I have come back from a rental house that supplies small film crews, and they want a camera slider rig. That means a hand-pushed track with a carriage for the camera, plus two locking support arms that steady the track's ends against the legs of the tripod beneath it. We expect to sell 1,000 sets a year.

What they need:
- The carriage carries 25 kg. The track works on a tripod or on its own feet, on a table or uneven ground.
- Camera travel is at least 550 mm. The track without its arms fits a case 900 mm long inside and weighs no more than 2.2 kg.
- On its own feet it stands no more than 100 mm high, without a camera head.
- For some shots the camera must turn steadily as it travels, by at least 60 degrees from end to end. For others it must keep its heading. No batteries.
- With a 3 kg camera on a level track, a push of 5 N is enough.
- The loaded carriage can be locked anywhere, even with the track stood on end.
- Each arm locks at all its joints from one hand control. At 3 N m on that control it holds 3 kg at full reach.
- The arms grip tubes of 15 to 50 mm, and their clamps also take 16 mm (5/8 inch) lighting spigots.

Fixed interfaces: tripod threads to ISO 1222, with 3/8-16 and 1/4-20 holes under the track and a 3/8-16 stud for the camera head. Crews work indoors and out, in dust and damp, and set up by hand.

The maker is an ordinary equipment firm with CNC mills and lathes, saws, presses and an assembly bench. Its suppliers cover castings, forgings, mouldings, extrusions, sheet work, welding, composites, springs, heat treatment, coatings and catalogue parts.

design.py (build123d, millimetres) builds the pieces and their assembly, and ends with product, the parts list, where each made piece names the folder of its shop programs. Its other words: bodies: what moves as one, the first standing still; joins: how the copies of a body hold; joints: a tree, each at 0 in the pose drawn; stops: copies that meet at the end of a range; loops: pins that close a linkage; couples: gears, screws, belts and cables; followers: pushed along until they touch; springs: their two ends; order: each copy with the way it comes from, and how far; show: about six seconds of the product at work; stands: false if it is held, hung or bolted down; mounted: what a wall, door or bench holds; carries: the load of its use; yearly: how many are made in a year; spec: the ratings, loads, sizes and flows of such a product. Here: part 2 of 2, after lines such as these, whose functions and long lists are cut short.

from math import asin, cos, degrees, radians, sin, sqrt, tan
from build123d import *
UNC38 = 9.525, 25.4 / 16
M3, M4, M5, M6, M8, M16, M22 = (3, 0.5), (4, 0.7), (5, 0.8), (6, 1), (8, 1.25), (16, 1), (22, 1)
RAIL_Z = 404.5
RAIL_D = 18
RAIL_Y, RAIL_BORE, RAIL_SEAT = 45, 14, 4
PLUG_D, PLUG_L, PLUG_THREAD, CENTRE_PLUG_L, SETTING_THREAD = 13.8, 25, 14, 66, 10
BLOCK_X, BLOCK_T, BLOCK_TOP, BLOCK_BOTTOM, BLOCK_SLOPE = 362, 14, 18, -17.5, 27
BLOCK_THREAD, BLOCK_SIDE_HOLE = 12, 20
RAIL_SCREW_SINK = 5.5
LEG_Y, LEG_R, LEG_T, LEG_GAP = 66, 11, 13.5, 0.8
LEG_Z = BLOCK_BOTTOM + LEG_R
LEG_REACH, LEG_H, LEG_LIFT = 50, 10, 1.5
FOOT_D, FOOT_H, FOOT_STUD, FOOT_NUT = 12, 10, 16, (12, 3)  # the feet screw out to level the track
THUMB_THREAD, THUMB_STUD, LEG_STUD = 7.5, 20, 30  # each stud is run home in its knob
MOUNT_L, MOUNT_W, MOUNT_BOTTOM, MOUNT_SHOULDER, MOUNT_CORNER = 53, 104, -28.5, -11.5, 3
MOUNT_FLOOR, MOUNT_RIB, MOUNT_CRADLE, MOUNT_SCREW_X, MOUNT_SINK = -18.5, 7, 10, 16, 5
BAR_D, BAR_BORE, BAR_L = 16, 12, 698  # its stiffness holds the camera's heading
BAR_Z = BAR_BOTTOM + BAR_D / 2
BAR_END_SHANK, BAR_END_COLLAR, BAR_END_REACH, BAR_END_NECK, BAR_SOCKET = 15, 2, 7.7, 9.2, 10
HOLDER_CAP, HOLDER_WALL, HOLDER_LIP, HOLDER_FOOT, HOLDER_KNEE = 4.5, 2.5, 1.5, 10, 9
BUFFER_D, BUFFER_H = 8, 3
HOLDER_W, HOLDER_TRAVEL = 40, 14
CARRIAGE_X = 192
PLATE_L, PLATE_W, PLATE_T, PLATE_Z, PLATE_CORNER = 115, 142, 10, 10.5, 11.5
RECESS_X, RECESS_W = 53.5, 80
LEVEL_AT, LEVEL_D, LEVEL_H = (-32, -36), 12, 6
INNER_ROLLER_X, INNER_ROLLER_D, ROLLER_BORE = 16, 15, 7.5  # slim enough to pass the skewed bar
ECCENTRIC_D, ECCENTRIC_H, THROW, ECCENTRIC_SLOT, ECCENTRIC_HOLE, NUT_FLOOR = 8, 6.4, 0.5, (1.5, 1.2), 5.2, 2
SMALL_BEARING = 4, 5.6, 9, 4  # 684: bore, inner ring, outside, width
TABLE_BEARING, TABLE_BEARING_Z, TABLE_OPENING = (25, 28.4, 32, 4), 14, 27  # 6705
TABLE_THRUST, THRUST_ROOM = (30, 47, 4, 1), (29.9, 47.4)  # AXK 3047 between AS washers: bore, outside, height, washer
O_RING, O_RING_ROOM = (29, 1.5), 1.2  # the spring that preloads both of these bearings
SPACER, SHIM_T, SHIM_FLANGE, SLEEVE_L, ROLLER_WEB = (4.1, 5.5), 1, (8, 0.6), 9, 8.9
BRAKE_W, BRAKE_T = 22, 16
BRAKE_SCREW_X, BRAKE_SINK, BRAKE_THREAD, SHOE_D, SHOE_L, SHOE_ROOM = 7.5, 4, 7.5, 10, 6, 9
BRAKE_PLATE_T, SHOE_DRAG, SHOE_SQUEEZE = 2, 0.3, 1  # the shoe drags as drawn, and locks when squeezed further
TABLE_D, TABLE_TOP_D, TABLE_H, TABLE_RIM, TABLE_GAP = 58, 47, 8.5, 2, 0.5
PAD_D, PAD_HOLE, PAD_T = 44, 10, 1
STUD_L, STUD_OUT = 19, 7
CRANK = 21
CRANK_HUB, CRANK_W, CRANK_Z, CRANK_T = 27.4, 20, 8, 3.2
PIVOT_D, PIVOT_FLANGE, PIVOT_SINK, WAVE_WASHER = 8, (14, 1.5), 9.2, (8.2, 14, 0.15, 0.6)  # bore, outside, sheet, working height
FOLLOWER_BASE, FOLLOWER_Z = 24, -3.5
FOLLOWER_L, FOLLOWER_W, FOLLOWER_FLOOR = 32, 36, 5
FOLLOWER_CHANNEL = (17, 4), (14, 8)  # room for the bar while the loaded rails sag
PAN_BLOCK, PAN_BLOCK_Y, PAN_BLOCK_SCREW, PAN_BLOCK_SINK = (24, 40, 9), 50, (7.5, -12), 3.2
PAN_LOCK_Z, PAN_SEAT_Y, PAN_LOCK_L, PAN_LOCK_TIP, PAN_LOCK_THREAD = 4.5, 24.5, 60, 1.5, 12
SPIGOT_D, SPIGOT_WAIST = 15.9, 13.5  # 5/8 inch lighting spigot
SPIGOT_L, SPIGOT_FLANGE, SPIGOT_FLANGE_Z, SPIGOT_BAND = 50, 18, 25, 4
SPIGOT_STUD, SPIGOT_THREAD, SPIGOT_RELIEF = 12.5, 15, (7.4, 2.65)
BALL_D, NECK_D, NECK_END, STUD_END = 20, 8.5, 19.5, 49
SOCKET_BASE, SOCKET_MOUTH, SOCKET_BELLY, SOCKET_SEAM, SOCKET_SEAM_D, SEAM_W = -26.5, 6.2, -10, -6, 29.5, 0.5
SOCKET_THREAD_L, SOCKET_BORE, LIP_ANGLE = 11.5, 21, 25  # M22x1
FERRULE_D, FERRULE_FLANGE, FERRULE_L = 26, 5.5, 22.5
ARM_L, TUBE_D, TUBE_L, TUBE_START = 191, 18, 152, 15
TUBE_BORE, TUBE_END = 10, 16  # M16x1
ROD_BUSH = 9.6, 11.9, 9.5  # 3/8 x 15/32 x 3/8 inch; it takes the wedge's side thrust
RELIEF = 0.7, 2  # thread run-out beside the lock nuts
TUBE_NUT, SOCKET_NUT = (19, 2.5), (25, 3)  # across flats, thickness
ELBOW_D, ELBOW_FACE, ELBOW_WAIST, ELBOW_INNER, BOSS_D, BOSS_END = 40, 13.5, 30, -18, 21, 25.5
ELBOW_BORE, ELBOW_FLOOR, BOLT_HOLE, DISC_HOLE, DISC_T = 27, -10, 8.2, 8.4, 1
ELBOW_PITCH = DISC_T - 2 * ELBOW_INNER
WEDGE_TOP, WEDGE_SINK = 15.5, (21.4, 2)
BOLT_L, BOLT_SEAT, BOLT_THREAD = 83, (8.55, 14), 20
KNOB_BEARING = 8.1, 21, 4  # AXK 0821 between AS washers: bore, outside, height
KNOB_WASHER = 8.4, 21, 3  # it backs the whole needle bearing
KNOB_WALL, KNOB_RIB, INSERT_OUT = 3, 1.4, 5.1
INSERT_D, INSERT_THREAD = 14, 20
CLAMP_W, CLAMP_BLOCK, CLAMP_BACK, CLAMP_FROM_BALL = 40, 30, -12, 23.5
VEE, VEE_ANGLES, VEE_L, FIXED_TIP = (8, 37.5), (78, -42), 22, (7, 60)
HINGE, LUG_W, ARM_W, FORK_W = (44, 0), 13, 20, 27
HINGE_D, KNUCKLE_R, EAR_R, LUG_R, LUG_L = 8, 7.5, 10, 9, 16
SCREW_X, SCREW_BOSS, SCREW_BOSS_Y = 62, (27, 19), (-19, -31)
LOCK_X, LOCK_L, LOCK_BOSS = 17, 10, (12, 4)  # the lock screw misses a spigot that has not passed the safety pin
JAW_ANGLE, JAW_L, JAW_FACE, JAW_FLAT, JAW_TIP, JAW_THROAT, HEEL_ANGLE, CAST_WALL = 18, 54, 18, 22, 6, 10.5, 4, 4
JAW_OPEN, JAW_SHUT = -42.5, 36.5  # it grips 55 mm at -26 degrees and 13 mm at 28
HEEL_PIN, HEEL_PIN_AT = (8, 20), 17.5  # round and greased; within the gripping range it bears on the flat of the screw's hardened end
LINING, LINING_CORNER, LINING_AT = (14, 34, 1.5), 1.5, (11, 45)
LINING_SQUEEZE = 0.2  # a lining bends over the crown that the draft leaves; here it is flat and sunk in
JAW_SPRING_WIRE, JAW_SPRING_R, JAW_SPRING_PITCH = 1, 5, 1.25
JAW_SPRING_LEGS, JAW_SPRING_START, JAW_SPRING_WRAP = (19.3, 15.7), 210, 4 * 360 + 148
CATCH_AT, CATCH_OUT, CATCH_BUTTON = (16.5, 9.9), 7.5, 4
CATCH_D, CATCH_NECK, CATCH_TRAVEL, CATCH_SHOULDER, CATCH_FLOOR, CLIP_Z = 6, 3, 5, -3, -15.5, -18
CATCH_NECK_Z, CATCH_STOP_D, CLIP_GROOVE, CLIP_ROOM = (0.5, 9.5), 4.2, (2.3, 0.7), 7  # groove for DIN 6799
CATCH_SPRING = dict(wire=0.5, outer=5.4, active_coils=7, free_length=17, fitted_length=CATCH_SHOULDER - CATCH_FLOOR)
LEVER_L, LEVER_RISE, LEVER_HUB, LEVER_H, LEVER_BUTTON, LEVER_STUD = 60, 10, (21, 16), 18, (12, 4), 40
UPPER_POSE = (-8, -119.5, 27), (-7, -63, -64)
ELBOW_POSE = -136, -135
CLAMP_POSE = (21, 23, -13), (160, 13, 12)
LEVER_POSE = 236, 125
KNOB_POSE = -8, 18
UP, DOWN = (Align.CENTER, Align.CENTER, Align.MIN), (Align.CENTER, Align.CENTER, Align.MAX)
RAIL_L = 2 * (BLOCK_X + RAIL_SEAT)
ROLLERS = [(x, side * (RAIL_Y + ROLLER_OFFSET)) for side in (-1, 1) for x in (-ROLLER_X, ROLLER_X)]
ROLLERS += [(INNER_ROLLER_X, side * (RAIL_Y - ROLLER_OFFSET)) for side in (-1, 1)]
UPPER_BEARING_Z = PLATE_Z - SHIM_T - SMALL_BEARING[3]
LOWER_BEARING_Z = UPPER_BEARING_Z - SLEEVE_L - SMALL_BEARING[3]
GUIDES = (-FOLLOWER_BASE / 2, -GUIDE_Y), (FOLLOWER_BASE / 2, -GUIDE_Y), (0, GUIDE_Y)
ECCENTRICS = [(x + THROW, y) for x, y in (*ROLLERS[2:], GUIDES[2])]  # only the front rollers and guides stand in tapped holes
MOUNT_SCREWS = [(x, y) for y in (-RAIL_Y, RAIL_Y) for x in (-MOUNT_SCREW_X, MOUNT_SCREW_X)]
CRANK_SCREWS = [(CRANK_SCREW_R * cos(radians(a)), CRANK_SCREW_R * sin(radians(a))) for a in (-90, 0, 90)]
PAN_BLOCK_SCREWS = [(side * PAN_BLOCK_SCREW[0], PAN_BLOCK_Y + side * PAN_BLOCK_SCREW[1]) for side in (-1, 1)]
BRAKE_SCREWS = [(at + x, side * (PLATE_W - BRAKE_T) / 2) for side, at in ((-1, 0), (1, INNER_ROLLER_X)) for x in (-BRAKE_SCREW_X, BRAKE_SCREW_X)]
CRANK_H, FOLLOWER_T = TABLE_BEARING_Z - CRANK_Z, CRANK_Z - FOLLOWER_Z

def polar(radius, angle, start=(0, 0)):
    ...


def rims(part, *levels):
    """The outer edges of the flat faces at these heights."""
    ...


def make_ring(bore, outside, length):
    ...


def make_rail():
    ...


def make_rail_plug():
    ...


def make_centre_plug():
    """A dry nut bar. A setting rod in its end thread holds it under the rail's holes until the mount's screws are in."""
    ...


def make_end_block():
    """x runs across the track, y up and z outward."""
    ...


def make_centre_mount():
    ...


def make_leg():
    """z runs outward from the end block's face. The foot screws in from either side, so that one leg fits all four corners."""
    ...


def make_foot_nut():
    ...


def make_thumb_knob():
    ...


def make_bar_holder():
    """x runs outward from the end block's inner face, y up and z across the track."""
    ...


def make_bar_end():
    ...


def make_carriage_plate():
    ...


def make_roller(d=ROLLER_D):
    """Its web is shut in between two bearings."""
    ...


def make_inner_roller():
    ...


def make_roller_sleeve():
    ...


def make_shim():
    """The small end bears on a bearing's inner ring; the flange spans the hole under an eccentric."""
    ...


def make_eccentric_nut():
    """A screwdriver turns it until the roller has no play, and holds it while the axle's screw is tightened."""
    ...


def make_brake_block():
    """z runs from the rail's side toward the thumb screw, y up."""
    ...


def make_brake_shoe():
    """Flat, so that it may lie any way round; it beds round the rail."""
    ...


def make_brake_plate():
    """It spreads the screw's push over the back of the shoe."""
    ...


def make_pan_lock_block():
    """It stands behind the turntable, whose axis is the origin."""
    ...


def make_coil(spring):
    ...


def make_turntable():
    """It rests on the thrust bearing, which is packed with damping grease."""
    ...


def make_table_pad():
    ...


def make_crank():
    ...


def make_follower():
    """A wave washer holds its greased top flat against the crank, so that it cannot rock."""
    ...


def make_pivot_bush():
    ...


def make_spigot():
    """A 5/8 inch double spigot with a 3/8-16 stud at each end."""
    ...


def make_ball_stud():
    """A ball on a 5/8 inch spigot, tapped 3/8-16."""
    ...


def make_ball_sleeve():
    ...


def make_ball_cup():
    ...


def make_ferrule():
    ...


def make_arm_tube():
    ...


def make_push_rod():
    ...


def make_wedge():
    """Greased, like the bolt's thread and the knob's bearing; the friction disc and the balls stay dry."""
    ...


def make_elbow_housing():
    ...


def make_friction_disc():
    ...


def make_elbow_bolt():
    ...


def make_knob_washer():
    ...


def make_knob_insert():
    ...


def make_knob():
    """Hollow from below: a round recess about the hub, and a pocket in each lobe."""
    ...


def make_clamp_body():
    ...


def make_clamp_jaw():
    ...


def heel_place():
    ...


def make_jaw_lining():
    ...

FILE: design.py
def jaw_spring_legs():
    """Each leg from the coil to its tip: the body's leg, then the jaw's."""
    legs = []
    for angle, way, length, z in zip((0, JAW_SPRING_WRAP), (-1, 1), JAW_SPRING_LEGS, (0, JAW_SPRING_WRAP / 360 * JAW_SPRING_PITCH)):
        root = polar(JAW_SPRING_R, JAW_SPRING_START + angle)
        legs.append((Vector(*root, z), Vector(*polar(length, JAW_SPRING_START + angle + 90 * way, root), z)))
    return legs

def make_jaw_spring():
    (first, body_tip), (last, jaw_tip) = jaw_spring_legs()
    with BuildPart() as spring:
        with BuildLine() as wire:
            Line(body_tip, first)
            add(Edge.make_helix(JAW_SPRING_PITCH, last.Z, JAW_SPRING_R).rotate(Axis.Z, JAW_SPRING_START))
            Line(last, jaw_tip)
        with BuildSketch(Plane(body_tip, z_dir=first - body_tip)):
            Circle(JAW_SPRING_WIRE / 2)
        sweep(path=wire.wire())
    return spring.part


def make_safety_pin():
    """At rest its full diameter lies in the spigot's waist; pressed, its neck lets the spigot pass."""
    with BuildPart() as pin:
        with Locations((0, 0, CLAMP_W / 2 + CATCH_OUT)):
            Cylinder(CATCH_BUTTON / 2, CATCH_OUT + 1, align=DOWN)
            chamfer(rims(pin, CLAMP_W / 2 + CATCH_OUT), 0.5)
        with Locations((0, 0, CLAMP_W / 2)):
            Cylinder(CATCH_D / 2 - 0.05, CLAMP_W / 2 - CATCH_SHOULDER, align=DOWN)
            Cylinder(CATCH_STOP_D / 2, CLAMP_W / 2 - CATCH_FLOOR - CATCH_TRAVEL, align=DOWN)
            Cylinder(CATCH_NECK / 2, CLAMP_W / 2 - CLIP_Z + 1.8, align=DOWN)
        with Locations((0, 0, CATCH_NECK_Z[0])):
            add(make_ring(CATCH_NECK, CATCH_D, CATCH_NECK_Z[1] - CATCH_NECK_Z[0]), mode=Mode.SUBTRACT)
        with Locations((0, 0, CLIP_Z + 0.05 - CLIP_GROOVE[1])):
            add(make_ring(CLIP_GROOVE[0], CATCH_D, CLIP_GROOVE[1]), mode=Mode.SUBTRACT)
    return pin.part


# ---------------------------------------------------------------- Bought parts

def make_screw(kind, d, length):
    """A socket screw: ISO 4762 "cap", ISO 7380 "button" or ISO 10642 "sunk"."""
    head, high, key = {("cap", 3): (5.5, 3, 2.5), ("cap", 4): (7, 4, 3), ("cap", 5): (8.5, 5, 4), ("button", 3): (5.7, 1.65, 2),
                       ("button", 4): (7.6, 2.2, 2.5), ("button", 6): (10.5, 3.3, 4), ("sunk", 3): (6.72, 0, 2), ("sunk", 4): (8.96, 0, 2.5)}[kind, d]
    with BuildPart() as screw:
        Cylinder(d / 2, length, align=DOWN)
        chamfer(rims(screw, -length), 0.1 * d)
        if kind == "sunk":
            Cone(d / 2, head / 2, (head - d) / 2, align=DOWN)
        else:
            Cylinder(head / 2, high, align=UP)
            fillet(rims(screw, high), 0.85 * high if kind == "button" else 0.1 * d)
        with BuildSketch(Plane.XY.offset(high)):
            RegularPolygon(key / 2, 6, major_radius=False)
        extrude(amount=-0.4 * d, mode=Mode.SUBTRACT)
    return screw.part


def make_wave_washer():
    bore, outside, sheet, high = WAVE_WASHER
    waves = [Edge.make_spline([(*polar(d / 2, a), (high - sheet) * (1 + cos(radians(3 * a))) / 2) for a in range(0, 360, 10)], periodic=True) for d in (bore, outside)]
    with BuildPart() as washer:
        extrude(Face.make_surface_from_curves(*waves), amount=sheet, dir=(0, 0, 1))
    return washer.part


def make_o_ring():
    with BuildPart() as ring:
        Torus(sum(O_RING) / 2, O_RING[1] / 2)
    return ring.part


def make_nut(d, flats, high):
    with BuildPart() as nut:
        with BuildSketch(Plane.XZ) as section:
            Polygon((d / 2, 0), (0.58 * flats, 0), (0.58 * flats, high - 0.052 * flats), (0.49 * flats, high), (d / 2, high), align=None)
            chamfer(section.vertices().group_by(Axis.X)[0], 0.2)
        revolve()
        with BuildSketch():
            RegularPolygon(flats / 2, 6, major_radius=False)
        extrude(amount=high, mode=Mode.INTERSECT)
    return nut.part


def make_stud(length, tip=4.8):
    with BuildPart() as stud:
        Cylinder(M6[0] / 2, length, align=DOWN)
        chamfer(rims(stud, -length), (M6[0] - tip) / 2)
    return stud.part


def make_pin(d, length):
    with BuildPart() as pin:
        Cylinder(d / 2, length, align=UP)
        chamfer(pin.edges().filter_by(GeomType.CIRCLE), 0.1 * d)
    return pin.part


def make_head_stud():
    with BuildPart() as stud:
        add(make_pin(UNC38[0], STUD_L))
        with BuildSketch(Plane.XY.offset(STUD_L)):
            RegularPolygon(4.76 / 2, 6, major_radius=False)
        extrude(amount=-4, mode=Mode.SUBTRACT)
    return stud.part


def make_clip():
    with BuildPart() as clip:
        add(make_ring(2.3, 6, 0.6))
        Box(6, 2, 2, align=(Align.MIN, Align.CENTER, Align.CENTER), mode=Mode.SUBTRACT)
    return clip.part


def make_foot():
    with BuildPart() as foot:
        Cone(FOOT_D / 2, FOOT_D / 2 - 1, FOOT_H, align=UP)
        fillet(rims(foot, FOOT_H), 2.5)
        Cylinder(M5[0] / 2, FOOT_STUD, align=DOWN)
    return foot.part


def make_buffer():
    with BuildPart() as buffer:
        Cone(0.42 * BUFFER_D, BUFFER_D / 2, BUFFER_H, align=DOWN)
    return buffer.part


def make_lever():
    # The handle can be lifted off its teeth and set back; here it is one with its screw
    with BuildPart() as lever:
        for x, z, wide, high in (0, LEVER_H - 6.5, LEVER_HUB[1], 12), (LEVER_L, LEVER_H - 3.5 + LEVER_RISE, 9, 7):
            with BuildSketch(Plane.YZ.offset(x)), Locations((0, z)):
                RectangleRounded(wide, high, 2)
        loft()
        fillet(lever.edges().group_by(Axis.X)[-1], 1.5)
        Cone(LEVER_HUB[0] / 2, LEVER_HUB[1] / 2, LEVER_H, align=UP)
        Cylinder(LEVER_BUTTON[0] / 2, LEVER_H + LEVER_BUTTON[1], align=UP)
        fillet(rims(lever, LEVER_H + LEVER_BUTTON[1]), 1)
        Cylinder(M8[0] / 2, LEVER_STUD, align=DOWN)
        chamfer(rims(lever, -LEVER_STUD), 0.8)
    return lever.part


# ---------------------------------------------------------------- Places, left before right

def frame(origin, z, x=None):
    return Plane(origin, x_dir=x, z_dir=z).location


def point(place, *xyz):
    return (place * Pos(*xyz or (0, 0, 0))).position


def way(place, x=0, y=0, z=1):
    return point(place, x, y, z) - place.position


track = Pos(Z=RAIL_Z)
ends = [track * Rot(Z=180), track]
blocks = [end * frame((BLOCK_X, 0, 0), (1, 0, 0), (0, 1, 0)) for end in ends]
holders = [end * Pos(X=BLOCK_X) * Rot(X=90) for end in ends]
holder_screws = [end * Pos(BLOCK_X + BLOCK_T / 2, 0, BLOCK_TOP + HOLDER_CAP) for end in ends]
rail_ends = [block * Pos(side * RAIL_Y, 0, RAIL_SEAT) for block, sides in zip(blocks, ((1, -1), (-1, 1))) for side in sides]
pivots = [block * Pos(side * LEG_Y, LEG_Z, BLOCK_T) * Rot(Z=90 + 90 * side) for block in blocks for side in (-1, 1)]
feet = [pivot * Pos(LEG_REACH, 0, (LEG_GAP + LEG_T) / 2) * Rot(X=180 * i - 90) * Pos(Z=LEG_H / 2) for i, pivot in enumerate(pivots)]
bar_ends = [end * Pos(BAR_L / 2, 0, BAR_Z) * Rot(Y=90) for end in ends]
carriage = track * Pos(X=CARRIAGE_X)
table = carriage * Pos(Z=PLATE_Z + PLATE_T)
axles = [carriage * Pos(*at) for at in ROLLERS]
table_bearing = carriage * Pos(Z=TABLE_BEARING_Z)
pan_lock = table * Pos(0, PAN_SEAT_Y + PAN_LOCK_TIP / 2, PAN_LOCK_Z) * Rot(X=-90)
follower = carriage * Pos(-CRANK, 0, FOLLOWER_Z)
guides = [follower * Pos(*at, -SHIM_T - SMALL_BEARING[3]) for at in GUIDES]

small_bearings = [axle * Pos(Z=z) for z in (UPPER_BEARING_Z, LOWER_BEARING_Z) for axle in axles] + guides + [guide * Pos(Z=-SMALL_BEARING[3]) for guide in guides]
eccentrics = [carriage * Pos(*at, PLATE_Z + NUT_FLOOR) for at in ECCENTRICS[:4]] + [follower * Pos(*ECCENTRICS[4], FOLLOWER_FLOOR)]
brake_sides = [carriage, carriage * Pos(X=INNER_ROLLER_X) * Rot(Z=180)]  # the rear brake's knob stands clear of the pan lock's
brakes = [side * Pos(Y=BRAKE_T - PLATE_W / 2) * Rot(X=90) for side in brake_sides]
shoes = [side * Pos(Y=SHOE_DRAG - RAIL_Y - RAIL_D / 2) * Rot(X=90) for side in brake_sides]
brake_thumbs = [shoe * Pos(Z=SHOE_L + BRAKE_PLATE_T + THUMB_STUD - THUMB_THREAD) for shoe in shoes]

thumbs = [*holder_screws, brake_thumbs[0], *[pivot * Pos(Z=LEG_T) for pivot in pivots], pan_lock * Pos(Z=PAN_LOCK_L - THUMB_THREAD), brake_thumbs[1]]
spigots = [end * Pos(BLOCK_X + BLOCK_T / 2, 0, BLOCK_BOTTOM - SPIGOT_L) for end in ends]
top_balls = [spigot * Pos(Z=-STUD_END) for spigot in spigots]
uppers = [Pos(ball.position) * Rot(*pose[:2], 0) * Rot(X=pose[2]) * Pos(X=-ARM_L) for ball, pose in zip(top_balls, UPPER_POSE)]
lowers = [upper * Pos(Z=-ELBOW_PITCH) * Rot(Z=angle) * Rot(X=180) for upper, angle in zip(uppers, ELBOW_POSE)]
halves = uppers + lowers
bolt_halves, knob_halves = [uppers[0], lowers[1]], [lowers[0], uppers[1]]
thrusts = [half * Pos(Z=WEDGE_TOP - WEDGE_SINK[1]) for half in knob_halves]
knobs = [thrust * Pos(Z=KNOB_BEARING[2] + KNOB_WASHER[2]) * Rot(Z=angle) for thrust, angle in zip(thrusts, KNOB_POSE)]
clamps = [Pos(point(lower, ARM_L, 0, 0)) * Rot(0, *pose[:2]) * Rot(X=pose[2]) * Pos(X=CLAMP_FROM_BALL) for lower, pose in zip(lowers, CLAMP_POSE)]
studs = top_balls + [clamp * Pos(X=-CLAMP_FROM_BALL) * Rot(Y=90) for clamp in clamps]
tubes = [half * Rot(Y=90) for half in halves]
slots = [way(stud) for stud in studs[:3]] + [Vector(0, -2, -1)]  # the side that each sleeve's slot is turned to
sleeves = [frame(stud.position, way(tube), slot - way(tube) * slot.dot(way(tube))) for stud, tube, slot in zip(studs, tubes, slots)]
jaws = [clamp * Pos(*HINGE) * Rot(Z=JAW_ANGLE) for clamp in clamps]
linings = [place * Pos(Z=-LINING_SQUEEZE) for clamp, jaw in zip(clamps, jaws) for place in (
    clamp * Pos(*polar(LINING_AT[0], VEE_ANGLES[0], VEE)) * Rot(Z=VEE_ANGLES[0]) * Rot(X=90),
    clamp * Pos(*polar(LINING_AT[0], VEE_ANGLES[1], VEE)) * Rot(Z=VEE_ANGLES[1]) * Rot(X=-90),
    jaw * Pos(JAW_FACE, LINING_AT[1]) * Rot(Z=90) * Rot(X=-90))]
jaw_springs = [clamp * Pos(*HINGE, side * (LUG_W + FORK_W) / 4 - jaw_spring_legs()[1][0].Z / 2) for clamp in clamps for side in (-1, 1)]
catches = [clamp * Pos(*CATCH_AT) for clamp in clamps]
locks = [clamp * Pos(LOCK_X, -SPIGOT_WAIST / 2 - LOCK_L) * Rot(X=90) for clamp in clamps]


def lever_seat(opening=0):
    """Where the lever's seat stands when the end of its screw touches the heel pin."""
    return point(Pos(*HINGE) * Rot(Z=JAW_ANGLE + opening) * heel_place()).Y - HEEL_PIN[0] / 2 - LEVER_STUD


levers = [clamp * Pos(SCREW_X, lever_seat()) * Rot(X=90) * Rot(Z=angle) for clamp, angle in zip(clamps, LEVER_POSE)]


def each(piece, places, within=Pos()):
    return [place * within * piece for place in places]


if __name__ == "__main__":
    under_bearings = [place * Rot(X=180) for place in small_bearings[6:12] + small_bearings[15:]]
    assembly = Compound(children=[
        *each(make_rail(), [track * Pos(Y=-RAIL_Y), track * Pos(Y=RAIL_Y)]),  # Rail
        *each(make_rail_plug(), rail_ends),  # Rail plug
        *each(make_centre_plug(), [track * Pos(Y=-RAIL_Y), track * Pos(Y=RAIL_Y)], Pos(Z=(PLUG_D - RAIL_BORE) / 2) * Rot(Y=90)),  # Centre plug
        *each(make_end_block(), blocks),  # End block
        *each(make_screw("cap", 5, 16), rail_ends, Pos(Z=BLOCK_T - RAIL_SEAT - RAIL_SCREW_SINK)),  # Rail screw
        track * make_centre_mount(),  # Centre mount-1
        *each(make_screw("cap", 4, 25), [track * Pos(*at, MOUNT_BOTTOM + MOUNT_SINK) for at in MOUNT_SCREWS], Rot(X=180)),  # Mount screw
        *each(make_leg(), pivots),  # Leg
        *each(make_foot(), feet, Pos(Z=FOOT_NUT[1])),  # Foot
        *each(make_foot_nut(), feet),  # Foot nut
        *each(make_bar_holder(), holders),  # Bar holder
        *each(make_buffer(), holders, Pos(-HOLDER_WALL, PLATE_Z + PLATE_T / 2) * Rot(Y=90)),  # Buffer
        *each(make_thumb_knob(), thumbs),  # Thumb knob
        *each(make_stud(THUMB_STUD), thumbs[:2], Pos(Z=THUMB_THREAD)),  # Holder screw
        *each(make_stud(THUMB_STUD), brake_thumbs, Pos(Z=THUMB_THREAD)),  # Brake screw
        *each(make_stud(LEG_STUD), thumbs[3:7], Pos(Z=THUMB_THREAD)),  # Leg screw
        thumbs[7] * Pos(Z=THUMB_THREAD) * make_stud(PAN_LOCK_L, PAN_LOCK_TIP),  # Pan lock screw-1
        bar_ends[0] * Pos(Z=-BAR_L) * make_ring(BAR_BORE, BAR_D, BAR_L),  # Guide bar-1
        *each(make_bar_end(), bar_ends),  # Bar end
        carriage * Pos(Z=PLATE_Z) * make_carriage_plate(),  # Carriage plate-1
        table * Pos(*LEVEL_AT, -LEVEL_H) * make_pin(LEVEL_D, LEVEL_H),  # Bubble level-1
        *each(make_roller(), axles[:4]),  # Roller
        *each(make_inner_roller(), axles[4:]),  # Inner roller
        *each(make_roller_sleeve(), axles, Pos(Z=UPPER_BEARING_Z - SLEEVE_L)),  # Roller sleeve
        *each(make_ring(SMALL_BEARING[0], SMALL_BEARING[1], SMALL_BEARING[3]), small_bearings),  # Bearing inner ring
        *each(make_ring(SMALL_BEARING[1] + 0.1, *SMALL_BEARING[2:]), small_bearings),  # Bearing outer ring
        *each(make_shim(), [place * Pos(Z=SMALL_BEARING[3]) for place in small_bearings[:6] + guides] + under_bearings),  # Shim
        *each(make_screw("button", 4, 25), under_bearings[:6], Pos(Z=SHIM_T)),  # Axle screw
        *each(make_screw("button", 4, 20), under_bearings[6:], Pos(Z=SHIM_T)),  # Follower screw
        *each(make_eccentric_nut(), eccentrics),  # Eccentric nut
        *each(make_brake_block(), brakes),  # Brake block
        *each(make_screw("cap", 3, 12), [table * Pos(*at, -BRAKE_SINK) for at in BRAKE_SCREWS]),  # Brake block screw
        *each(make_brake_shoe(), shoes),  # Brake shoe
        *each(make_brake_plate(), shoes, Pos(Z=SHOE_L)),  # Brake plate
        table * make_pan_lock_block(),  # Pan lock block-1
        *each(make_screw("cap", 3, 12), [table * Pos(*at, PAN_BLOCK[2] - PAN_BLOCK_SINK) for at in PAN_BLOCK_SCREWS]),  # Pan lock block screw
        table * make_turntable(),  # Turntable-1
        table * Pos(Z=TABLE_H) * make_table_pad(),  # Table pad-1
        table * Pos(Z=TABLE_H + PAD_T + STUD_OUT - STUD_L) * make_head_stud(),  # Head stud-1
        table_bearing * make_ring(TABLE_BEARING[0], TABLE_BEARING[1], TABLE_BEARING[3]),  # Table bearing inner ring-1
        table_bearing * make_ring(TABLE_BEARING[1] + 0.1, *TABLE_BEARING[2:]),  # Table bearing outer ring-1
        table_bearing * Pos(Z=TABLE_BEARING[3] + O_RING_ROOM / 2) * make_o_ring(),  # Preload ring-1
        table * make_ring(*TABLE_THRUST[:2], TABLE_THRUST[3]),  # Table thrust bearing lower race-1
        table * Pos(Z=TABLE_THRUST[3]) * make_ring(*TABLE_THRUST[:2], TABLE_THRUST[2] - TABLE_THRUST[3]),  # Table thrust bearing upper race-1
        carriage * Pos(Z=CRANK_Z) * make_crank(),  # Crank-1
        *each(make_screw("sunk", 3, 12), [carriage * Pos(*at, CRANK_Z + 0.14) for at in CRANK_SCREWS], Rot(X=180)),  # Crank screw
        follower * make_follower(),  # Follower-1
        follower * Pos(Z=FOLLOWER_T) * make_pivot_bush(),  # Pivot bush-1
        follower * Pos(Z=FOLLOWER_T + CRANK_T) * make_wave_washer(),  # Wave washer-1
        follower * Pos(Z=FOLLOWER_CHANNEL[1][1] + 0.12) * Rot(X=180) * make_screw("sunk", 4, 8),  # Pivot screw-1
        *each(make_spigot(), spigots),  # Spigot
        *each(make_ball_stud(), studs),  # Ball stud
        *each(make_ball_sleeve(), sleeves),  # Ball sleeve
        *each(make_ball_cup(), sleeves),  # Ball cup
        *each(make_nut(M22[0], *SOCKET_NUT), sleeves, Pos(Z=SOCKET_BASE - SOCKET_NUT[1])),  # Sleeve nut
        *each(make_ferrule(), tubes, Pos(Z=TUBE_START + TUBE_L - TUBE_END)),  # Ferrule
        *each(make_arm_tube(), tubes, Pos(Z=TUBE_START + TUBE_L / 2)),  # Arm tube
        *each(make_nut(M16[0], *TUBE_NUT), tubes, Pos(Z=BOSS_END)),  # Tube nut
        *each(make_ring(*ROD_BUSH), tubes, Pos(Z=TUBE_START)),  # Rod bush
        *each(make_push_rod(), halves),  # Push rod
        *each(make_elbow_housing(), halves),  # Elbow housing
        *each(make_wedge(), halves),  # Wedge
        *each(make_friction_disc(), uppers, Pos(Z=ELBOW_INNER - DISC_T)),  # Friction disc
        *each(make_elbow_bolt(), bolt_halves, Pos(Z=WEDGE_TOP - WEDGE_SINK[1])),  # Elbow bolt
        *each(make_ring(*KNOB_BEARING), thrusts),  # Knob bearing
        *each(make_knob_washer(), thrusts, Pos(Z=KNOB_BEARING[2])),  # Knob washer
        *each(make_knob_insert(), knobs),  # Knob insert
        *each(make_knob(), knobs, Pos(Z=INSERT_OUT)),  # Knob
        *each(make_clamp_body(), clamps),  # Clamp body
        *each(make_clamp_jaw(), jaws),  # Clamp jaw
        *each(make_pin(HINGE_D, CLAMP_W), jaws, Pos(Z=-CLAMP_W / 2)),  # Hinge pin
        *each(make_jaw_spring(), jaw_springs),  # Jaw spring
        *each(make_jaw_lining(), linings),  # Jaw lining
        *each(make_pin(*HEEL_PIN), jaws, heel_place()),  # Heel pin
        *each(make_lever(), levers),  # Lever
        *each(make_screw("button", 6, LOCK_L), locks),  # Lock screw
        *each(make_safety_pin(), catches),  # Safety pin
        *each(make_coil(CATCH_SPRING), catches, Pos(Z=CATCH_FLOOR)),  # Safety pin spring
        *each(make_clip(), catches, Pos(Z=CLIP_Z - 0.6)),  # Clip
    ])


# ---------------------------------------------------------------- Product

ALUMINIUM, STEEL, DIE_CAST = "aluminium 6061-T6", "free-cutting steel 11SMnPb30", "aluminium A380"
ALLOY_STEEL = "alloy steel 42CrMo4"  # bar that is sold quenched and tempered
BLACK, ORANGE, POWDER = "#1e1e20 anodised aluminium", "#f08c28 anodised aluminium", "black paint"
X, Y, Z = Vector(1, 0, 0), Vector(0, 1, 0), Vector(0, 0, 1)
SIDES = "left", "right"
STROKE = BLOCK_X - HOLDER_WALL - RECESS_X - BUFFER_H  # to each side of the middle
# Every ball also swivels all round its stud. The right clamp's slot lies off the plane of its joint's range; with that
# clamp laid into the slot, the right elbow turns all round like the left one
ELBOW_RANGES = None, [-195, 90]
ELBOW_CLEAR = {"left upper arm.turn": -60, "left stud.turn": 20}, {}  # so that the clamp passes the spigot
BALL_TILT, BALL_SLOT = 34, 90  # every way in the sleeve's mouth, and along its slot
SKEW = {"left holder": -HOLDER_TRAVEL, "right holder": HOLDER_TRAVEL}
PAN = degrees(asin(HOLDER_TRAVEL / CRANK))


def copies(name, *numbers):
    return [f"{name}-{n}" for n in numbers]


def numbered(n, *names):
    return [f"{name}-{n}" for name in names]


def ball_joint(name, on, i, sense, loose):
    """It turns in the plane of its stud and its arm, and tilts and leans from the middle of the sleeve's mouth."""
    stud, arm = way(studs[i]), way(tubes[i])
    middle, slot = sense * stud.get_angle(arm), BALL_SLOT if slots[i] == stud else BALL_TILT
    limits = {"tilt": [-BALL_TILT, BALL_TILT], "lean": [-BALL_TILT, BALL_TILT], "turn": sorted([middle + sense * BALL_TILT, middle - sense * slot])}
    return joint(name, "ball", on, studs[i].position, stud.cross(arm).normalized(), limits, after={**loose, f"{name}.turn": middle}, holds_by=numbered(i + 1, "Ball cup", "Ball stud"))


def thread(male, size, start, end):
    return {"male": male, "d": size[0], "pitch": size[1], "from": start, "to": end}


def along_z(male, size, start, end):
    return thread(male, size, (0, 0, start), (0, 0, end))


def made(name, material, finish, *threads, **more):
    return {name: {"folder": name.lower().replace(" ", "_"), "material": material, "finish": finish, **({"threads": threads} if threads else {}), **more}}


def dowel(d, length, grams):
    return {"bought": f"hardened dowel pin {d} m6 x {length}, steel, ISO 8734", "material": "hardened steel, 60 HRC", "finish": "ground steel", "grams": grams}


def joint(name, kind, on, at, axis, limits=None, **more):
    return {"name": name, "type": kind, "on": on, "moves": name, "at": at, "axis": axis, **({"range": limits} if limits else {}), **more}


def put(names, direction=None, travel=30, **more):
    return {"put": [names] if isinstance(names, str) else names, **({"from": direction, "travel": travel} if direction else {}), **more}


def group(name, *steps):
    return {"group": name, "steps": steps}


pieces = {
    "Rail": {"bought": "carbon fibre tube 18 x 14, roll wrapped, cut and drilled", "material": "carbon fibre", "finish": "#2c2c2e plastic", "grams": 114},
    "Guide bar": {"bought": "carbon fibre tube 16 x 12, roll wrapped and ground, cut to length", "material": "carbon fibre", "finish": "#141414 plastic", "grams": 95},
    **made("Rail plug", ALUMINIUM, BLACK),
    **made("Centre plug", ALUMINIUM, BLACK),

    **made("End block", ALUMINIUM, BLACK, *[thread(False, M6, (y, LEG_Z, BLOCK_T), (y, LEG_Z, 0)) for y in (-LEG_Y, LEG_Y)],
           thread(False, M6, (0, BLOCK_TOP, BLOCK_T / 2), (0, BLOCK_TOP - BLOCK_THREAD, BLOCK_T / 2)),
           thread(False, UNC38, (0, BLOCK_BOTTOM, BLOCK_T / 2), (0, BLOCK_BOTTOM + SPIGOT_THREAD, BLOCK_T / 2))),
    **made("Centre mount", ALUMINIUM, "#48484a anodised aluminium"),
    **made("Leg", ALUMINIUM, BLACK),
    **made("Thumb knob", ALUMINIUM, ORANGE, along_z(False, M6, 0, THUMB_THREAD)),
    **made("Bar holder", "aluminium 6063-T6", BLACK),
    **made("Bar end", ALUMINIUM, BLACK),
    **made("Carriage plate", ALUMINIUM, BLACK),
    **made("Roller", "acetal (POM)", "black plastic"),
    **made("Inner roller", "acetal (POM)", "black plastic"),
    **made("Roller sleeve", "steel C45", "zinc steel"),
    **made("Shim", "steel C45", "zinc steel"),
    **made("Eccentric nut", STEEL, "blackened steel"),
    **made("Brake block", ALUMINIUM, BLACK, along_z(False, M6, BRAKE_T, SHOE_ROOM)),
    **made("Brake shoe", "TPU", "black rubber"),  # rod of 95 Shore A
    **made("Brake plate", STEEL, "zinc steel"),
    **made("Pan lock block", ALUMINIUM, BLACK, thread(False, M6, *[(0, PAN_BLOCK_Y - PAN_BLOCK[1] / 2 + y, PAN_LOCK_Z) for y in (0, PAN_LOCK_THREAD)])),

    **made("Turntable", ALUMINIUM, BLACK),
    **made("Table pad", "rubber", "black rubber"),
    **made("Crank", ALUMINIUM, BLACK),
    **made("Follower", ALUMINIUM, BLACK),
    **made("Pivot bush", "stainless steel 303", "stainless steel"),
    **made("Spigot", STEEL, "chrome", along_z(True, UNC38, -SPIGOT_RELIEF[1], -SPIGOT_STUD), along_z(True, UNC38, SPIGOT_L + SPIGOT_RELIEF[1], SPIGOT_L + SPIGOT_STUD)),
    **made("Ball stud", ALLOY_STEEL, "chrome", along_z(False, UNC38, STUD_END, STUD_END - SPIGOT_THREAD)),
    **made("Ball sleeve", ALLOY_STEEL, POWDER, along_z(False, M22, SOCKET_BASE, SOCKET_BASE + SOCKET_THREAD_L)),
    **made("Ball cup", STEEL, "zinc steel"),
    **made("Ferrule", ALUMINIUM, BLACK, along_z(False, M16, 0, FERRULE_L), along_z(True, M22, FERRULE_L, FERRULE_FLANGE + RELIEF[1])),
    **made("Arm tube", ALUMINIUM, BLACK, *[along_z(True, M16, end * TUBE_L / 2, end * (TUBE_L / 2 - TUBE_END + RELIEF[1])) for end in (-1, 1)]),
    **made("Push rod", "steel C45", "blackened steel"),
    **made("Wedge", "steel C45", "blackened steel"),
    **made("Elbow housing", DIE_CAST, POWDER, thread(False, M16, (BOSS_END, 0, 0), (ELBOW_BORE / 2, 0, 0))),
    **made("Friction disc", "phenolic laminate", "#3a3432 plastic"),
    **made("Elbow bolt", STEEL, "zinc steel", along_z(True, M8, -BOLT_L, BOLT_THREAD - BOLT_L)),
    **made("Knob washer", "steel C45", "zinc steel"),
    **made("Knob insert", "brass C360", "nickel", along_z(False, M8, 0, INSERT_THREAD)),
    **made("Knob", "PA6-GF30", "black plastic"),
    **made("Clamp body", DIE_CAST, "#303032 paint"),
    **made("Clamp jaw", DIE_CAST, "#303032 paint"),
    **made("Jaw lining", "rubber", "black rubber"),
    **made("Jaw spring", "stainless spring steel 301", "stainless steel", flexible=True),
    **made("Safety pin", "stainless steel 303", "stainless steel"),
    **made("Safety pin spring", "stainless steel 304", "stainless steel"),
    "Holder screw": {"bought": f"ROD M6x{THUMB_STUD}"},
    "Brake screw": {"bought": f"ROD M6x{THUMB_STUD}"},
    "Leg screw": {"bought": f"ROD M6x{LEG_STUD}"},
    "Pan lock screw": {"bought": f"set screw with cone point ISO 4027 M6 x {PAN_LOCK_L}", "material": "steel, 45H", "finish": "blackened steel", "grams": 11,
                       "threads": [along_z(True, M6, 0, (M6[0] - PAN_LOCK_TIP) / 2 - PAN_LOCK_L)]},
    "Rail screw": {"bought": "ISO4762 M5x16"},
    "Mount screw": {"bought": "ISO4762 M4x25"},
    "Brake block screw": {"bought": "ISO4762 M3x12"},
    "Pan lock block screw": {"bought": "ISO4762 M3x12"},
    "Axle screw": {"bought": "ISO7380 M4x25"},
    "Follower screw": {"bought": "ISO7380 M4x20", "finish": "zinc steel"},
    "Lock screw": {"bought": f"ISO7380 M6x{LOCK_L}", "finish": "zinc steel"},
    "Crank screw": {"bought": "ISO10642 M3x12"},
    "Pivot screw": {"bought": "ISO10642 M4x8"},
    **made("Foot nut", STEEL, "zinc steel", along_z(False, M5, 0, FOOT_NUT[1])),
    "Knob bearing": {"bought": "needle roller thrust bearing AXK 0821 with two washers AS 0821, 8 x 21 x 4", "material": "bearing steel 100Cr6", "finish": "ground steel", "grams": 7},
    "Preload ring": {"bought": "ORING 29x1.5"},
    "Wave washer": {"bought": "wave spring washer 8 x 14 x 0.15, for 8 mm shaft, 25 N", "material": "spring steel", "finish": "bright steel", "grams": 0.12, "flexible": True},
    "Rod bush": {"bought": "wrapped composite bush 3/8 x 15/32 x 3/8 inch", "material": "mild steel strip with sintered bronze and PTFE lining", "finish": "tin-plated steel", "grams": 2.8},
    "Hinge pin": dowel(HINGE_D, CLAMP_W, 16),
    "Heel pin": dowel(*HEEL_PIN, 8),
    "Clip": {"bought": "DIN6799 2.3"},
    "Buffer": {"bought": "FOOT 8x3"},
    "Bearing inner ring": {"bought": "BEARING 684"},
    "Bearing outer ring": {"bought": "BEARING 684"},
    **{f"Table bearing {ring} ring": {"bought": "thin section ball bearing 6705, 25 x 32 x 4", "material": "bearing steel 100Cr6", "finish": "ground steel", "grams": 3.5} for ring in ("inner", "outer")},
    **{f"Table thrust bearing {race} race": {"bought": "needle roller thrust bearing AXK 3047 with two washers AS 3047, 30 x 47 x 4", "material": "bearing steel 100Cr6", "finish": "ground steel", "grams": grams}
       for race, grams in (("lower", 8), ("upper", 16))},
    "Head stud": {"bought": "socket set screw 3/8-16 UNC x 3/4", "material": "stainless steel 304", "finish": "stainless steel", "grams": 9, "threads": [along_z(True, UNC38, 0, STUD_L)]},
    "Foot": {"bought": "rubber foot with stud 12 x 10, M5 x 16, 75 Shore A", "material": "rubber", "finish": "black rubber", "grams": 4, "threads": [along_z(True, M5, 0, -FOOT_STUD)]},
    "Bubble level": {"bought": "circular bubble level 12 x 6", "material": "acrylic", "finish": "#b8d848 plastic", "grams": 1},
    "Tube nut": {"bought": "thin panel nut M16x1, hexagon 19, 2.5 thick, brass", "material": "brass", "finish": "nickel", "grams": 2.5, "threads": [along_z(False, M16, 0, TUBE_NUT[1])]},
    "Sleeve nut": {"bought": "thin panel nut M22x1, hexagon 25, 3 thick, brass", "material": "brass", "finish": "nickel", "grams": 4, "threads": [along_z(False, M22, 0, SOCKET_NUT[1])]},
    "Lever": {"bought": "push-button clamping lever M8 x 40 with hardened thrust point, lever 60 mm", "material": "steel, case-hardened to 58 HRC", "finish": "#303032 plastic", "grams": 45,
              "threads": [along_z(True, M8, 0, -LEVER_STUD)]},
}

# Push rods, cups and the wedge under a knob slide a few tenths as an arm locks; here they are one with their half
# Sleeves and eccentrics are set at assembly and then locked; here they stand as set
HALF = "Elbow housing", "Wedge", "Push rod", "Rod bush", "Arm tube", "Tube nut", "Ferrule", "Sleeve nut", "Ball cup", "Ball sleeve"
bodies = {
    "track": ["Centre mount-1"],
    "carriage": numbered(1, "Carriage plate", "Bubble level", "Brake block", "Brake shoe", "Pan lock block", "Table bearing outer ring", "Preload ring", "Table thrust bearing lower race")
    + numbered(2, "Brake block", "Brake shoe") + copies("Brake block screw", 1, 2, 3, 4) + copies("Pan lock block screw", 1, 2) + copies("Eccentric nut", 1, 2, 3, 4) + copies("Bearing inner ring", *range(1, 13))
    + copies("Shim", *range(1, 7), *range(10, 16)) + copies("Roller sleeve", *range(1, 7)) + copies("Axle screw", *range(1, 7)),
    "brake": ["Thumb knob-3", "Brake screw-1", "Brake plate-1"],
    "rear brake": ["Thumb knob-9", "Brake screw-2", "Brake plate-2"],
    "pan lock": ["Thumb knob-8", "Pan lock screw-1"],
    "pan": numbered(1, "Turntable", "Table pad", "Head stud", "Table bearing inner ring", "Table thrust bearing upper race", "Crank") + copies("Crank screw", 1, 2, 3),
    "follower": numbered(1, "Follower", "Pivot bush", "Pivot screw", "Wave washer") + ["Eccentric nut-5"] + copies("Bearing inner ring", *range(13, 19))
    + copies("Shim", 7, 8, 9, 16, 17, 18) + copies("Follower screw", 1, 2, 3),
    "bar": ["Guide bar-1", *copies("Bar end", 1, 2)],
}
THUMB_SCREWS = list(zip(copies("Thumb knob", *range(1, 10)), copies("Holder screw", 1, 2) + ["Brake screw-1"] + copies("Leg screw", 1, 2, 3, 4) + ["Pan lock screw-1", "Brake screw-2"]))
THREAD_LOCKED = [*THUMB_SCREWS, ("Head stud-1", "Turntable-1"), ("Pivot screw-1", "Pivot bush-1"),
                 *[pair for n in (1, 2) for pair in ((f"Axle screw-{n}", "Carriage plate-1"), (f"Follower screw-{n}", "Follower-1"))],
                 *[(screw, "Turntable-1") for screw in copies("Crank screw", 1, 2, 3)],
                 *[pair for n in range(1, 5) for pair in ((f"Mount screw-{n}", f"Centre plug-{(n + 1) // 2}"), numbered(n, "Ferrule", "Arm tube"))]]
joins = [["Table bearing inner ring-1", "Turntable-1", "press"], *[numbered(n, "Rod bush", "Arm tube") + ["press"] for n in range(1, 5)],
         ["Bubble level-1", "Carriage plate-1", "glue"], ["Table pad-1", "Turntable-1", "glue"], *[[*pair, "glue"] for pair in THREAD_LOCKED]]
# Thumb screws, lock screws and knobs come off if they are unscrewed past their ranges; the brakes' shoes and plates are loose plungers
UNLOCKED = {"pan lock": 1440}
joints = [
    joint("carriage", "slide", "track", carriage.position, X, [-STROKE - CARRIAGE_X, STROKE - CARRIAGE_X], after={"brake": 360, "rear brake": 360}, holds_by=["Brake shoe-1", "Rail-1"]),
    *[joint(name, "screw", "carriage", shoe.position, way(shoe), [-360 * SHOE_SQUEEZE / M6[1], 720], pitch=M6[1]) for name, shoe in zip(("brake", "rear brake"), shoes)],
    joint("pan lock", "screw", "carriage", pan_lock.position, way(pan_lock), [0, UNLOCKED["pan lock"]], pitch=M6[1]),
    joint("pan", "hinge", "carriage", table.position, Z, [-PAN, PAN], after=UNLOCKED, holds_by=["Pan lock screw-1", "Turntable-1"]),
]
stops = [{"joint": "pan lock", "at": 0, "between": ["Pan lock screw-1", "Turntable-1"]}]
couples, followers, springs = [], [], []

for n, side in enumerate(SIDES, 1):
    bodies |= {f"{side} holder": numbered(n, "Bar holder", "Buffer"), f"{side} holder screw": numbered(n, "Thumb knob", "Holder screw")}
    joins += [[f"Bar end-{n}", "Guide bar-1", "glue"], numbered(n, "Buffer", "Bar holder") + ["glue"]]
    joints += [joint(f"{side} holder screw", "screw", "track", holder_screws[n - 1].position, Z, [0, 360], pitch=M6[1]),
               joint(f"{side} holder", "slide", "track", holder_screws[n - 1].position, Y, [-HOLDER_TRAVEL, HOLDER_TRAVEL],
                     after={**UNLOCKED, f"{side} holder screw": 180}, holds_by=numbered(n, "Thumb knob", "Bar holder"))]
    stops += [{"joint": "carriage", "at": (2 * n - 3) * STROKE - CARRIAGE_X, "between": [f"Buffer-{n}", "Carriage plate-1"]}]
    stops += [{"joint": f"{side} holder", "at": end * HOLDER_TRAVEL, "between": numbered(n, "Bar holder", "Holder screw")} for end in (-1, 1)]

# Both of the bar's balls swivel and slide in their holders; here one is a hinge and the other a pin in a slot
bar_balls = [point(end, 0, 0, BAR_END_REACH) for end in bar_ends]
bar_skew = degrees(asin(HOLDER_TRAVEL / bar_balls[1].X))
joints += [joint("bar", "hinge", "left holder", bar_balls[0], Z, [-bar_skew, bar_skew], after=UNLOCKED),
           joint("follower", "slide", "bar", follower.position, X, [-STROKE - CARRIAGE_X, STROKE - CARRIAGE_X + CRANK * (1 - cos(radians(PAN)))])]
loops = [{"between": ["pan", "follower"], "at": point(follower, 0, 0, FOLLOWER_T + CRANK_T / 2), "axis": Z},
         {"between": ["right holder", "bar"], "type": "slot", "at": bar_balls[1], "axis": Z, "along": X}]

rollers = copies("Roller", 1, 2, 3, 4) + copies("Inner roller", 1, 2)
for n, (roller, axle) in enumerate(zip(rollers, axles), 1):
    rail = 1 if axle.position.Y < 0 else 2
    bodies[f"roller {n}"] = [roller, *copies("Bearing outer ring", n, n + 6)]
    joins += [[ring, roller, "press"] for ring in copies("Bearing outer ring", n, n + 6)]
    joints += [joint(f"roller {n}", "hinge", "carriage", axle.position, Z)]
    couples += [{"follows": f"roller {n}", "drive": "carriage", "between": [roller, f"Rail-{rail}"], "friction": True}]

# The bar turns whichever guide bearing it leans on; here they are free
for n, guide in enumerate(guides, 1):
    bodies[f"guide {n}"] = copies("Bearing outer ring", n + 12, n + 15)
    joints += [joint(f"guide {n}", "hinge", "follower", guide.position, Z)]

for n, (pivot, foot) in enumerate(zip(pivots, feet), 1):
    leg, lifted = f"leg {n}", {f"leg screw {n}": 360 * LEG_LIFT / M6[1]}
    bodies |= {leg: numbered(n, "Leg", "Foot nut"), f"foot {n}": [f"Foot-{n}"], f"leg screw {n}": [f"Thumb knob-{n + 3}", f"Leg screw-{n}"]}
    joins += [[f"Rail plug-{n}", f"Rail-{2 - n % 2}", "glue"]]
    joints += [joint(f"leg screw {n}", "screw", "track", pivot.position, way(pivot), [0, 720], pitch=M6[1]),
               joint(leg, "turn-slide", "track", pivot.position, way(pivot), {"slide": [0, LEG_LIFT], "turn": [-180, 180]},
                     after={**lifted, f"{leg}.slide": LEG_LIFT}, holds_by=[f"Leg-{n}", f"End block-{(n + 1) // 2}"]),
               joint(f"foot {n}", "screw", leg, foot.position, way(foot), [0, 360 * FOOT_STUD / M5[1]], pitch=M5[1], holds_by=numbered(n, "Foot nut", "Foot"), comes_out=True)]

for i, side in enumerate(SIDES):
    n, upper, lower, stud, clamp, jaw = i + 1, *(f"{side} {name}" for name in ("upper arm", "lower arm", "stud", "clamp", "jaw"))
    bolt_half, knob_half = (upper, lower) if i == 0 else (lower, upper)
    loose = {f"{side} knob": 180}
    apart = {**loose, f"{upper}.turn": -20}  # clear of the other clamp
    bodies |= {upper: numbered(n, *HALF, "Friction disc"), lower: numbered(n + 2, *HALF), f"{side} knob": numbered(n, "Knob", "Knob insert"), stud: [f"Ball stud-{n + 2}"],
               clamp: numbered(n, "Clamp body", "Hinge pin", "Safety pin spring") + copies("Jaw lining", 3 * n - 2, 3 * n - 1) + copies("Jaw spring", 2 * n - 1, 2 * n),
               jaw: numbered(n, "Clamp jaw", "Heel pin") + [f"Jaw lining-{3 * n}"], f"{side} lever": [f"Lever-{n}"], f"{side} lock screw": [f"Lock screw-{n}"],
               f"{side} safety pin": numbered(n, "Safety pin", "Clip")}
    bodies[bolt_half].remove(f"Wedge-{3 * n - 2}")
    bodies[f"{side} bolt"] = [f"Elbow bolt-{n}", f"Wedge-{3 * n - 2}"]
    bodies[knob_half] += numbered(n, "Knob bearing", "Knob washer")
    joins += [[f"Elbow bolt-{n}", f"Wedge-{3 * n - 2}", "press"], numbered(n, "Knob", "Knob insert") + ["overmould"], numbered(n, "Hinge pin", "Clamp body") + ["press"],
              numbered(n, "Clip", "Safety pin") + ["snap"], numbered(n, "Heel pin", "Clamp jaw") + ["glue"], [f"Jaw lining-{3 * n}", f"Clamp jaw-{n}", "glue"],
              *[[lining, f"Clamp body-{n}", "glue"] for lining in copies("Jaw lining", 3 * n - 2, 3 * n - 1)]]
    turns = [360 * (lever_seat() - seat) / M8[1] for seat in (lever_seat(JAW_SHUT), SCREW_BOSS_Y[1] - LEVER_STUD)]
    joints += [
        ball_joint(upper, "track", i, -1, loose),
        joint(lower, "hinge", upper, uppers[i].position, way(uppers[i]), ELBOW_RANGES[i], after=loose | ELBOW_CLEAR[i], holds_by=[f"Friction disc-{n}", f"Elbow housing-{n + 2}"]),
        joint(f"{side} bolt", "slide", bolt_half, bolt_halves[i].position, way(bolt_halves[i]), [0, M8[1] / 2], after=loose),
        joint(f"{side} knob", "screw", f"{side} bolt", knobs[i].position, way(knobs[i]), [0, 360], pitch=M8[1]),
        ball_joint(stud, lower, i + 2, 1, apart),
        # With its safety pin pressed, a clamp also pulls off its stud
        joint(clamp, "hinge", stud, clamps[i].position, way(studs[i + 2]), after={**apart, f"{side} lock screw": 180}, holds_by=[f"Lock screw-{n}", f"Ball stud-{n + 2}"]),
        joint(f"{side} lock screw", "screw", clamp, locks[i].position, way(locks[i]), [0, 720], pitch=M6[1]),
        joint(f"{side} lever", "screw", clamp, levers[i].position, way(levers[i]), turns, pitch=M8[1], after=apart, comes_out=True),
        joint(jaw, "hinge", clamp, jaws[i].position, way(jaws[i]), [JAW_OPEN, JAW_SHUT]),
        joint(f"{side} safety pin", "slide", clamp, catches[i].position, -way(catches[i]), [0, CATCH_TRAVEL])]
    stops += [{"joint": jaw, "at": at, "between": [f"Clamp jaw-{n}", other]} for at, other in ((JAW_OPEN, f"Clamp body-{n}"), (JAW_SHUT, f"Jaw lining-{3 * n - 2}"))]
    followers += [{"joint": jaw, "between": numbered(n, "Heel pin", "Lever"), "toward": -1}]
    springs += [{"copy": f"Safety pin spring-{n}", "from": [clamp, point(catches[i], 0, 0, CATCH_FLOOR)], "to": [f"{side} safety pin", point(catches[i], 0, 0, CATCH_SHOULDER)]}]
    springs += [{"copy": f"Jaw spring-{k}", **{end: [body, point(jaw_springs[k - 1], *tip)] for end, body, (_, tip) in zip(("from", "to"), (clamp, jaw), jaw_spring_legs())}} for k in (2 * n - 1, 2 * n)]


def bearing(n):
    return numbered(n, "Bearing inner ring", "Bearing outer ring")


def roller_steps(n):
    return [group(f"roller {n}", put(rollers[n - 1]), put(bearing(n), Z), put(f"Roller sleeve-{n}", -Z), put(bearing(n + 6), -Z)),
            put(f"Shim-{n}", -Z), put(f"@roller {n}", -Z), put(f"Shim-{n + 9}", -Z), put(f"Axle screw-{n}", -Z)]


def carriage_steps():
    return [put("Carriage plate-1"), put(copies("Eccentric nut", 1, 2, 3, 4), Z), *[step for n in range(1, 7) for step in roller_steps(n)],
            put("Preload ring-1", -Z), put(numbered(1, "Table bearing inner ring", "Table bearing outer ring"), -Z),
            put(numbered(1, "Table thrust bearing lower race", "Table thrust bearing upper race"), Z), put("Turntable-1", Z),
            # The follower's eccentric is set on the guide bar before the crank goes on
            group("crank", put("Follower-1"), put("Eccentric nut-5", Z), put(copies("Shim", 7, 8, 9), -Z), *[put(bearing(n), -Z) for n in range(13, 19)],
                  put(copies("Shim", 16, 17, 18), -Z), put(copies("Follower screw", 1, 2, 3), -Z),
                  put("Crank-1", Z), put("Wave washer-1", Z), put("Pivot bush-1", Z), put("Pivot screw-1", -Z)),
            put("@crank", -Z), put(copies("Crank screw", 1, 2, 3), -Z), put("Head stud-1", Z), put(["Table pad-1", "Bubble level-1"], Z),
            *[step for n, thumb, out in ((1, 3, -Y), (2, 9, Y)) for step in (
                group(f"brake {n}", put(f"Brake block-{n}"), put(f"@thumb {thumb}", out), put(f"Brake plate-{n}", -out), put(f"Brake shoe-{n}", -out)),
                put(f"@brake {n}", -Z), put(copies("Brake block screw", 2 * n - 1, 2 * n), Z))],
            # The pan lock's block covers one of the rear brake's screws
            put("Pan lock block-1", Z), put(copies("Pan lock block screw", 1, 2), Z), put("@thumb 8", Y, 60)]


def half_arm(n, wedge):
    out, axis, stem = way(halves[n - 1]), way(tubes[n - 1]), way(studs[n - 1])
    upright = {"at": studs[n - 1].position, "axis": stem.cross(axis).normalized(), "angle": stem.get_angle(axis)}
    return [group(f"tube {n}", put(f"Arm tube-{n}"), put(f"Rod bush-{n}", -axis), put(f"Tube nut-{n}", -axis), put(f"Ferrule-{n}", axis), put(f"Sleeve nut-{n}", axis)),
            group(f"ball {n}", put(f"Ball sleeve-{n}"), put(f"Ball stud-{n}", -axis, 80, turn=upright), put(f"Ball cup-{n}", -axis)),
            group(f"half {n}", put(f"Elbow housing-{n}"), put(f"@tube {n}", axis), put(wedge, out, 90), put(f"Push rod-{n}", axis, 170), put(f"@ball {n}", axis))]

def arm_steps(n):
    first, second, out = (1, 3, way(knobs[0])) if n == 1 else (4, 2, way(knobs[1]))
    x, y, z = (way(clamps[n - 1], *axis) for axis in (X, Y, Z))
    return [group(f"bolt {n}", put(f"Wedge-{first}"), put(f"Elbow bolt-{n}", -out, 90)),  # pressed while the wedge can still stand on an anvil
            *half_arm(first, f"@bolt {n}"), *half_arm(second, f"Wedge-{second}"),
            group(f"knob {n}", put(f"Knob-{n}"), put(f"Knob insert-{n}", -out)),  # the knob is moulded round its insert
            group(f"jaw {n}", put(f"Clamp jaw-{n}"), put(f"Heel pin-{n}", way(jaws[n - 1] * heel_place(), 0, -1, 0)), put(f"Jaw lining-{3 * n}", way(linings[3 * n - 1]), 5)),
            group(f"clamp {n}", put(f"Clamp body-{n}"), put(f"Jaw spring-{2 * n - 1}", -z), put(f"Jaw spring-{2 * n}", z),
                  *[put(f"Jaw lining-{k}", way(linings[k - 1]), 5) for k in (3 * n - 2, 3 * n - 1)],
                  put(f"@jaw {n}", (x + y / 2).normalized(), 50), put(f"Hinge pin-{n}", z, 45), put(f"Lever-{n}", -y, 40)),
            group(f"arm {n}", put(f"@half {first}"), put(f"Friction disc-{n}", out, 60), put(f"@half {second}", out, 60),
                  put(f"Knob bearing-{n}", out), put(f"Knob washer-{n}", out), put(f"@knob {n}", out)),
            put(f"Spigot-{n}", -Z), put(f"@arm {n}", -Z), put(f"@clamp {n}", x, 40),
            put(f"Safety pin spring-{n}", z, 40), put(f"Safety pin-{n}", z, 45), put(f"Lock screw-{n}", -y),
            put(f"Clip-{n}", -x, 2)]  # the pin is pressed until its groove stands out

order = [
    *[group(f"thumb {n}", put(knob), put(stud, -way(thumbs[n - 1]))) for n, (knob, stud) in enumerate(THUMB_SCREWS, 1)],
    *[group(f"rail {n}", put(f"Rail-{n}"), put(f"Centre plug-{n}", X, RAIL_L / 2 + CENTRE_PLUG_L)) for n in (1, 2)],
    group("bar", put("Guide bar-1"), put("Bar end-1", -X), put("Bar end-2", X)),
    group("carriage", *carriage_steps()),
    *[group(f"end {n}", put(f"End block-{n}"), put(f"Bar holder-{n}", Z, 45), put(f"Buffer-{n}", -way(blocks[n - 1])), put(f"@thumb {n}", Z)) for n in (1, 2)],
    # The mount spaces the rails and turns their holes downward before their ends are closed
    put("Centre mount-1"), put("@rail 1", Z), put("@rail 2", Z), put(copies("Mount screw", 1, 2, 3, 4), -Z),
    put(copies("Rail plug", 1, 2), -X), put(copies("Rail plug", 3, 4), X), put("@end 1", -X), put(copies("Rail screw", 1, 2), -X),
    put("@carriage", X, 250), put("@bar", X, RAIL_L), put("@end 2", X), put(copies("Rail screw", 3, 4), X),
    *[step for n, pivot in enumerate(pivots, 1) for step in (
        group(f"foot {n}", put(f"Foot-{n}"), put(f"Foot nut-{n}", -Z)), group(f"leg {n}", put(f"Leg-{n}"), put(f"@foot {n}", Z)),
        put(f"@leg {n}", way(pivot)), put(f"@thumb {n + 3}", way(pivot)))],
    *arm_steps(1), *arm_steps(2)]

product = {
    "name": "Carbon camera slider with support arms", "yearly": 1000,
    "stands": False, "mounted": ["Centre mount-1"],  # the tripod's legs hold the clamps too, and without its arms the slider stands on its own legs
    "pieces": pieces, "bodies": bodies, "joins": joins, "joints": joints, "stops": stops, "loops": loops, "couples": couples, "followers": followers, "springs": springs, "order": order,
    "carries": [{"on": ["Table pad-1"], "newtons": 245}],
    "show": [{"move": {**UNLOCKED, "brake": 360, "rear brake": 360, "left holder screw": 180, "right holder screw": 180}, "seconds": 0.6},
             {"move": {**SKEW, "carriage": 0}, "seconds": 0.8},
             {"move": {"left holder screw": 0, "right holder screw": 0}, "seconds": 0.4},
             {"move": {**SKEW, "carriage": 10 - STROKE - CARRIAGE_X}, "seconds": 2.2},
             {"move": {**SKEW, "carriage": STROKE - CARRIAGE_X - 10}, "seconds": 2.4}],
    "spec": {"size": [800, None, None], "mates": [["Centre mount-1", "3/8-16"], ["Centre mount-1", "1/4-20"], ["Head stud-1", "3/8-16"]],
             "loads": [{"on": f"Clamp body-{n}", "newtons": 30} for n in (1, 2)] + [{"joint": "pan", "newton_metres": 3}]
             + [{"joint": f"{side} {handle}", "newton_metres": torque} for side in SIDES for handle, torque in (("knob", 4), ("lever", 4.5))]},
}
